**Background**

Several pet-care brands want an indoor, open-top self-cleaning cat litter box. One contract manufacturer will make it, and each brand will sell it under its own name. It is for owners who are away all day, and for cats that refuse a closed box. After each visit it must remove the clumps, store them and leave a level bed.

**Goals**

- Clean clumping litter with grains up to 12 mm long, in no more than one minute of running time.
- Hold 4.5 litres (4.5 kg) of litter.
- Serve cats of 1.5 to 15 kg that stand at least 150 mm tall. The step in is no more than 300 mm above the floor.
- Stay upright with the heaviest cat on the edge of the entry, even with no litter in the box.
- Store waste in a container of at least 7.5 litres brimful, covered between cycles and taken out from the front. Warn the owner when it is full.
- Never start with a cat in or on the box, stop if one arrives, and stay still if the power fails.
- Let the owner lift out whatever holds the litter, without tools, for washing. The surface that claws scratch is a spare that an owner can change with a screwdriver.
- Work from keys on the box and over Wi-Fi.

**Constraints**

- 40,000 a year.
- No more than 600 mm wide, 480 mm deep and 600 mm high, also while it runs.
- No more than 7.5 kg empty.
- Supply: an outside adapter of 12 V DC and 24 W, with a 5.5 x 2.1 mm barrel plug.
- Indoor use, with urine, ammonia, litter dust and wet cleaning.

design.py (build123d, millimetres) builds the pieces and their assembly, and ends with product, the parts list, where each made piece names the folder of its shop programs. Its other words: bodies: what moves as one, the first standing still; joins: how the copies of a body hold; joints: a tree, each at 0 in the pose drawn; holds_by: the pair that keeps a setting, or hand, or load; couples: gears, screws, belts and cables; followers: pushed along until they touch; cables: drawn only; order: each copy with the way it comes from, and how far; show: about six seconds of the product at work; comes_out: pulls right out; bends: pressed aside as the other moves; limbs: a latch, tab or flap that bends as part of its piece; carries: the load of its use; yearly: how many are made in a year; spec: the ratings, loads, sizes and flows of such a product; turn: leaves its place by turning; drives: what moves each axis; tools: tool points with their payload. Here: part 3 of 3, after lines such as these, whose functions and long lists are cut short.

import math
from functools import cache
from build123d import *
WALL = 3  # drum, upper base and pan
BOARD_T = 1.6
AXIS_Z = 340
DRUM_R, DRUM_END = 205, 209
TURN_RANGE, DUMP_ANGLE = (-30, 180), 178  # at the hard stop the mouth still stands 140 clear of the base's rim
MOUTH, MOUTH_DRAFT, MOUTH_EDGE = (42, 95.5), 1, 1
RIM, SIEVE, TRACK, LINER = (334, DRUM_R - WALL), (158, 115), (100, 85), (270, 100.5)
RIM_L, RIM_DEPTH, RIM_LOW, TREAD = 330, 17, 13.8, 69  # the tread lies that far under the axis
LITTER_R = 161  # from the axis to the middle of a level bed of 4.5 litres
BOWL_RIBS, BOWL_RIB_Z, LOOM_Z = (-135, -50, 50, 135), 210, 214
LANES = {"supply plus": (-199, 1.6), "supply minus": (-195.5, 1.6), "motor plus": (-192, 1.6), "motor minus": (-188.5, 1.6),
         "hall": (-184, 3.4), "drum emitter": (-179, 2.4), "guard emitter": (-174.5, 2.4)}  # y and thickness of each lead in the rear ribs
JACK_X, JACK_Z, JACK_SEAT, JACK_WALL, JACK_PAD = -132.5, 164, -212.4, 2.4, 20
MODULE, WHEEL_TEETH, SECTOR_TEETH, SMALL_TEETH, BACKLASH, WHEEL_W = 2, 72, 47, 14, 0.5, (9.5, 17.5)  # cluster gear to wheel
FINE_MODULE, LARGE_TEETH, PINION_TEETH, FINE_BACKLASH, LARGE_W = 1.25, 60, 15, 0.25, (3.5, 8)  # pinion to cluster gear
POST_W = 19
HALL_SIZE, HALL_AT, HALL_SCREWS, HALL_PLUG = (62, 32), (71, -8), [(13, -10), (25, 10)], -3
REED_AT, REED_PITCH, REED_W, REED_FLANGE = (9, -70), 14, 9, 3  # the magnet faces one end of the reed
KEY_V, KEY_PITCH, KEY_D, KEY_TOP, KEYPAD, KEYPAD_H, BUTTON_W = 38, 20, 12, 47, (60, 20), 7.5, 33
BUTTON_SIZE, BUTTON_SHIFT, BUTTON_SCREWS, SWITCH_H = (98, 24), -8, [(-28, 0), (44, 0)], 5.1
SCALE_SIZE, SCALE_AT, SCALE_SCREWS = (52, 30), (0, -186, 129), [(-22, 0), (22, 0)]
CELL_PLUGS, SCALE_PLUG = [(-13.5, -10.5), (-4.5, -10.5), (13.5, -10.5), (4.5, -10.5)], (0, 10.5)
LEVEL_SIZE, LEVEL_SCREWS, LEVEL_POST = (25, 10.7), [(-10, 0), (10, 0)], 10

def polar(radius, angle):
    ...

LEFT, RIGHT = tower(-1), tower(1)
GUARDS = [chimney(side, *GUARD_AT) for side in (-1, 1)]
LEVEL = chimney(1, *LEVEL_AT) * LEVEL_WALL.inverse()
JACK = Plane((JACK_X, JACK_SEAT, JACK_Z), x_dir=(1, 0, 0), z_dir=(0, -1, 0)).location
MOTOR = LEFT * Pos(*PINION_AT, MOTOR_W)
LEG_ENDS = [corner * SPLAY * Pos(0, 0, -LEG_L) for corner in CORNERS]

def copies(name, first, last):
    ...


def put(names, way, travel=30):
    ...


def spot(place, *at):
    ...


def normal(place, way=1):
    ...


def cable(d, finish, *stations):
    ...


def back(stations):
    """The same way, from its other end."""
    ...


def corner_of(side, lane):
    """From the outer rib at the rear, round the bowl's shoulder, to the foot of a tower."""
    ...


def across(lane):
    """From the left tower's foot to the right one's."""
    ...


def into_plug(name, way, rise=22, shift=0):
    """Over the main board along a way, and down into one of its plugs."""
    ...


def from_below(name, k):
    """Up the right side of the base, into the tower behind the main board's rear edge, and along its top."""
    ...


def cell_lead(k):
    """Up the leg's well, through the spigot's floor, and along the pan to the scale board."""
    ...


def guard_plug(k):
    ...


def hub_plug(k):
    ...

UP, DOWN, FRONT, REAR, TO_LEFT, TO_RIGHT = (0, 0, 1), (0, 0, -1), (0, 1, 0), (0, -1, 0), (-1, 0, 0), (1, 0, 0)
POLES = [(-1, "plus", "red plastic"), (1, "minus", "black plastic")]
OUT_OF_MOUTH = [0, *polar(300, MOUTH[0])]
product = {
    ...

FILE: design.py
    "couples": [{"follows": "cluster", "drive": "drum", "ratio": -WHEEL_TEETH / SMALL_TEETH, "between": ["Cluster gear-1", "Drive hub-1"]},
                {"follows": "pinion", "drive": "cluster", "ratio": -LARGE_TEETH / PINION_TEETH, "between": ["Pinion-1", "Cluster gear-1"]}],
    "bends": [["Odour ring-1", "Left drum half-1"], ["Odour ring-1", "Right drum half-1"]],
    # 20.6 to 1 in two stages that pass nine tenths; the current limit gives the peak. A cat of 15 kg on the tread puts 1.4 N m on the gearbox.
    "drives": [{"joint": "drum", "by": ["Gearmotor-1", "Gearmotor shaft-1"], "rated": 9.2, "peak": 12, "speed": 8.7}],
    "tools": [{"on": "Liner-1", "at": [0, 0, AXIS_Z - LITTER_R], "payload_kg": 4.5}],  # the litter, taken as one lump; no cat is in it while it turns
    "carries": [{"on": ["Left drum half-1", "Right drum half-1"], "newtons": 195},  # a cat of 15 kg and the litter, which bear on the shell through the liner
                {"on": ["Entry rim-1"], "newtons": 147}],  # the same cat on its way in
    # Electrics. 12 V, 2 A from the outside adapter: socket -> supply cable -> fuse, diode and suppressor on the main board, in the right tower.
    #   12 V rail: stop switch -> H-bridge, limited by its shunt (the current sensor) to 0.6 A, and to three quarters of that on the way back -> motor cable -> gearmotor.
    #     The worm is the brake. The stop key clears a latch, which opens the stop switch without the controller; only the clean key sets it again.
    #     A pull-down keeps the bridge off while the controller starts, resets or is programmed.
    #   3.3 V rail, 0.8 A, from the step-down converter: Wi-Fi controller, latch, buzzer and all sensors.
    #   Four load cells, one in each leg -> their leads -> four plugs of one pin-out, in parallel, and the converter on the scale board -> scale cable -> two pins.
    #     The drum stands still while the weight is 0.5 kg over its tare, wherever the cat is, or 0.4 kg under it, as when the bin is out.
    #   Home and dump Hall switches -> Hall cable -> two inputs. Shell reed switch -> its own cable -> one input.
    #   Infrared at 38 kHz: two emitter cables on one transistor; two receiver cables to three inputs (drum twice, trap guard). A cut guard beam turns the drum back.
    #   Level sensor, which looks down on the heap and reads full 25 under the bin's rim -> level cable -> two-wire bus.
    #   Clean, level and stop keys and the lamp -> button cable. No two plugs of the main board are alike.
    "cables": [
        *[cable(1.6, finish, (spot(JACK, 0, pole * 2, -13), FRONT), ((JACK_X + 14, -186, 184 + pole * 2), (0.8, 0, 1)), ((BOWL_RIBS[1] - 14, LANES[f"supply {name}"][0], LOOM_Z), TO_RIGHT),
                *corner_of(1, f"supply {name}"), *into_plug("supply", FRONT, shift=pole * 2)) for pole, name, finish in POLES],
        *[cable(1.6, finish, (spot(MOTOR, 66, pole * 8.5, 12.25), REAR), ((-238 + 2 * pole, -72, 230 + pole * 4), (0.3, -1, -0.5)), *across(f"motor {name}"),
                *into_plug("motor", FRONT, shift=pole * 2)) for pole, name, finish in POLES],
        cable(3.4, "black plastic", (spot(LEFT, HALL_AT[0] + HALL_PLUG, HALL_AT[1] - 14, POST_W + 4), DOWN), ((-232, -100, 268), (0.1, -0.2, -1)), *across("hall"),
              ((231, -80, 232), (0.4, 1, 0.8)), *into_plug("hall", FRONT)),
        cable(2.4, "black plastic", hub_plug(0), ((-251, -24, 284), (0, -1, -0.3)), ((-242, -68, 262), (0.3, -0.3, -1)), ((-224, -88, 222), (0.4, -1, -0.4)), *across("drum emitter"),
              ((228, -82, 224), (0.6, 1, 0.5)), *into_plug("drum emitter", (0, 0.9, 0.4), 27)),
        cable(2.4, "black plastic", guard_plug(0), ((-160, -140, 160), (-0.3, -0.7, 0.8)), ((-166, -164, 200), (0.5, -0.4, 0.8)), *back(corner_of(-1, "guard emitter")[:1]), *corner_of(1, "guard emitter"),
              ((226, -86, 210), (0.6, 1, 0)), ((250, -56, 224), (0.3, 1, 0.6)), *into_plug("guard emitter", (0, 0.7, 0.7), 31)),
        cable(2.6, "black plastic", guard_plug(1), ((186, -110, 144), (1, 0.4, 0)), ((212, -78, 152), (0.3, 1, 0.7)), *from_below("guard receiver", 0)),
        cable(3, "black plastic", (spot(LEVEL, 0, 0, LEVEL_POST + BOARD_T + 5), normal(LEVEL)), ((186, -94, 146), (1, 0.1, 0.5)), *from_below("level", 1)),
        cable(2.6, "black plastic", (spot(Pos(*SCALE_AT), *SCALE_PLUG, 5), UP), ((-18, -174, 152), TO_LEFT), ((-68, -174, 154), TO_LEFT), ((-81, -187, 158), REAR),  # a loop lets the pan lie open
              ((-68, -200, 162), TO_RIGHT), ((120, -196, 162), TO_RIGHT), ((206, -140, 156), (0.4, 1, 0)), *from_below("scale", 2)),
        *[cable(1.8, "white plastic", *cell_lead(k)) for k in range(4)],
        cable(3.4, "black plastic", (spot(RIGHT, BUTTON_SHIFT + 3 - BUTTON_SIZE[0] / 2, KEY_V, BUTTON_W - BOARD_T - 2.5), REAR), ((241, -72, 355), DOWN), ((244, -52, 302), (0, 1, -0.8)),
              *into_plug("buttons", (0, 0.8, -0.6))),
        cable(3, "black plastic", hub_plug(1), ((251, 16, 290), (0, 1, -0.6)), *into_plug("drum receiver", (0, 0.6, -0.8), 26)),
        cable(2, "white plastic", (spot(RIGHT, REED_AT[0] + 11.5, REED_AT[1] + 7, REED_W + 3), FRONT), ((236, 36, 277), (0.6, 1, -0.1)), *into_plug("shell", (0, 0.6, -0.8), 18)),
    ],
    "order": [
        {"put": ["Upper base-1"]},
        put("Bush-1", TO_LEFT, 60),
        put("Bush-2", TO_RIGHT, 60),
        put("Gear axle-1", TO_LEFT, 60),
        put("Cluster gear-1", TO_LEFT, 60),
        {"group": "wheel", "steps": [{"put": ["Drive hub-1"]}, put(copies("Wheel magnet", 1, 2), TO_LEFT)]},
        put("@wheel", TO_LEFT, 60),
        put("Idle hub-1", TO_RIGHT, 60),
        {"group": "drive", "steps": [{"put": ["Gearmotor-1", "Gearmotor shaft-1"]}, put("Motor bracket-1", TO_RIGHT), put(copies("Motor screw", 1, 4), TO_RIGHT),
                                     put("Pinion-1", TO_RIGHT), put("Pinion screw-1", TO_RIGHT)]},
        put("@drive", TO_LEFT, 60),
        put(copies("Bracket screw", 1, 4), TO_LEFT, 50),
        put("Hall board-1", TO_LEFT, 50),
        put(copies("Hall board screw", 1, 2), TO_LEFT, 50),
        put("Shell switch-1", TO_RIGHT, 50),
        put(copies("Switch screw", 1, 2), TO_RIGHT, 50),
        put("Main board-1", TO_RIGHT, 50),
        put(copies("Main board screw", 1, 4), TO_RIGHT, 50),
        put("Power socket-1", REAR),
        put("Socket nut-1", FRONT, 12),
        {"group": "guard emitter", "steps": [{"put": ["Port window-1"]}, put("Guard emitter board-1", normal(GUARDS[0])), put(copies("Port sensor screw", 1, 2), normal(GUARDS[0]))]},
        {"group": "guard receiver", "steps": [{"put": ["Port window-2"]}, put("Guard receiver board-1", normal(GUARDS[1])), put(copies("Port sensor screw", 3, 4), normal(GUARDS[1]))]},
        {"group": "level", "steps": [{"put": ["Level window-1"]}, put("Level sensor-1", normal(LEVEL)), put(copies("Level sensor screw", 1, 2), normal(LEVEL))]},
        {"put": ["@guard emitter"], "path": [[-4, 0, 0], [0, 0, -50]]},
        {"put": ["@guard receiver"], "path": [[4, 0, 0], [0, 0, -50]]},
        {"put": ["@level"], "path": [[4, 0, 0], [0, 0, -50]]},
        {"group": "pan", "steps": [{"put": ["Lower pan-1"]}, put("Chimney gasket-1", UP, 60), put("Scale board-1", UP, 50), put(copies("Scale board screw", 1, 2), UP, 50),
                                   put(copies("Bin rail", 1, 2), DOWN, 40), put(copies("Rail screw", 1, 8), DOWN, 45),
                                   put(copies("Leg", 1, 4), DOWN, 40), put(copies("Leg screw", 1, 4), DOWN, 110),
                                   *[put(f"{name}-{k}", normal(end, -1), 15) for name in ("Load cell", "Foot") for k, end in enumerate(LEG_ENDS, 1)]]},
        put("@pan", DOWN, 80),
        put(copies("Pan screw", 1, 8), DOWN, 180),
        {"group": "left cover", "steps": [{"put": ["Drive cover-1"]}, put("Emitter board-1", TO_RIGHT), put(copies("Hub sensor screw", 1, 2), TO_RIGHT),
                                          put("Hub window-1", TO_RIGHT), put(copies("Window screw", 1, 2), TO_RIGHT)]},
        put("@left cover", TO_LEFT, 70),
        {"group": "right cover", "steps": [{"put": ["Button cover-1"]}, put("Keypad-1", TO_LEFT), put("Button board-1", TO_LEFT), put(copies("Button board screw", 1, 2), TO_LEFT),
                                           put("Receiver board-1", TO_LEFT), put(copies("Hub sensor screw", 3, 4), TO_LEFT),
                                           put("Hub window-2", TO_LEFT), put(copies("Window screw", 3, 4), TO_LEFT)]},
        put("@right cover", TO_RIGHT, 70),
        put(copies("Cover screw", 1, 4), TO_LEFT, 50),
        put(copies("Cover screw", 5, 8), TO_RIGHT, 50),
        put("Scent holder-1", UP, 310),
        put("Scent block-1", UP, 310),
        put("Odour ring-1", UP, 310),
        {"group": "lining", "steps": [{"put": ["Liner-1"]}, put("Liner frame-1", UP)]},
        {"group": "drum", "steps": [{"put": ["Right drum half-1"]}, put("Shell magnet-1", TO_RIGHT), put("Left drum half-1", TO_LEFT),
                                    {**put("@lining", (0, *polar(1, MOUTH[0])), 120), "turn": {"at": [0, 0, AXIS_Z], "axis": [1, 0, 0], "angle": MOUTH[0] + 360 - LINER[0]}},
                                    {"put": ["Entry rim-1"], "path": [[0, *polar(-60, RIM[0])], OUT_OF_MOUTH]}, put(copies("Drum screw", 1, 4), (0, *polar(1, RIM[0]))),
                                    {"put": ["Sieve-1"], "path": [[0, *polar(200, TRACK[0] - 88)], OUT_OF_MOUTH]}]},
        put("@drum", UP, 310),
        {"put": ["Handle-1"], "path": [[120, 0, 0], OUT_OF_MOUTH]},
        {"put": ["Handle-2"], "path": [[-120, 0, 0], OUT_OF_MOUTH]},
        put("Waste bin-1", FRONT, 390),
    ],
    "show": [
        {"move": {"drum": DUMP_ANGLE}, "seconds": 2.5},
        {"move": {"drum": TURN_RANGE[0]}, "seconds": 2.5},
        {"move": {"drum": 0}, "seconds": 0.7},
        {"move": {"bin": 220}, "seconds": 0.9},
        {"move": {"bin": 0}, "seconds": 0.9},
    ],
    "spec": {"size": [530, 430, 540], "grams": 6600, "volts": 12, "watts": 24,
             "loads": [{"on": "Right drum half-1", "newtons": 195, "way": DOWN, "at": [20, 0, AXIS_Z - DRUM_R + WALL]},
                       {"on": "Entry rim-1", "newtons": 147, "way": DOWN, "at": [0, 180, AXIS_Z - TREAD]}, {"joint": "drum", "newton_metres": 28}]},
}
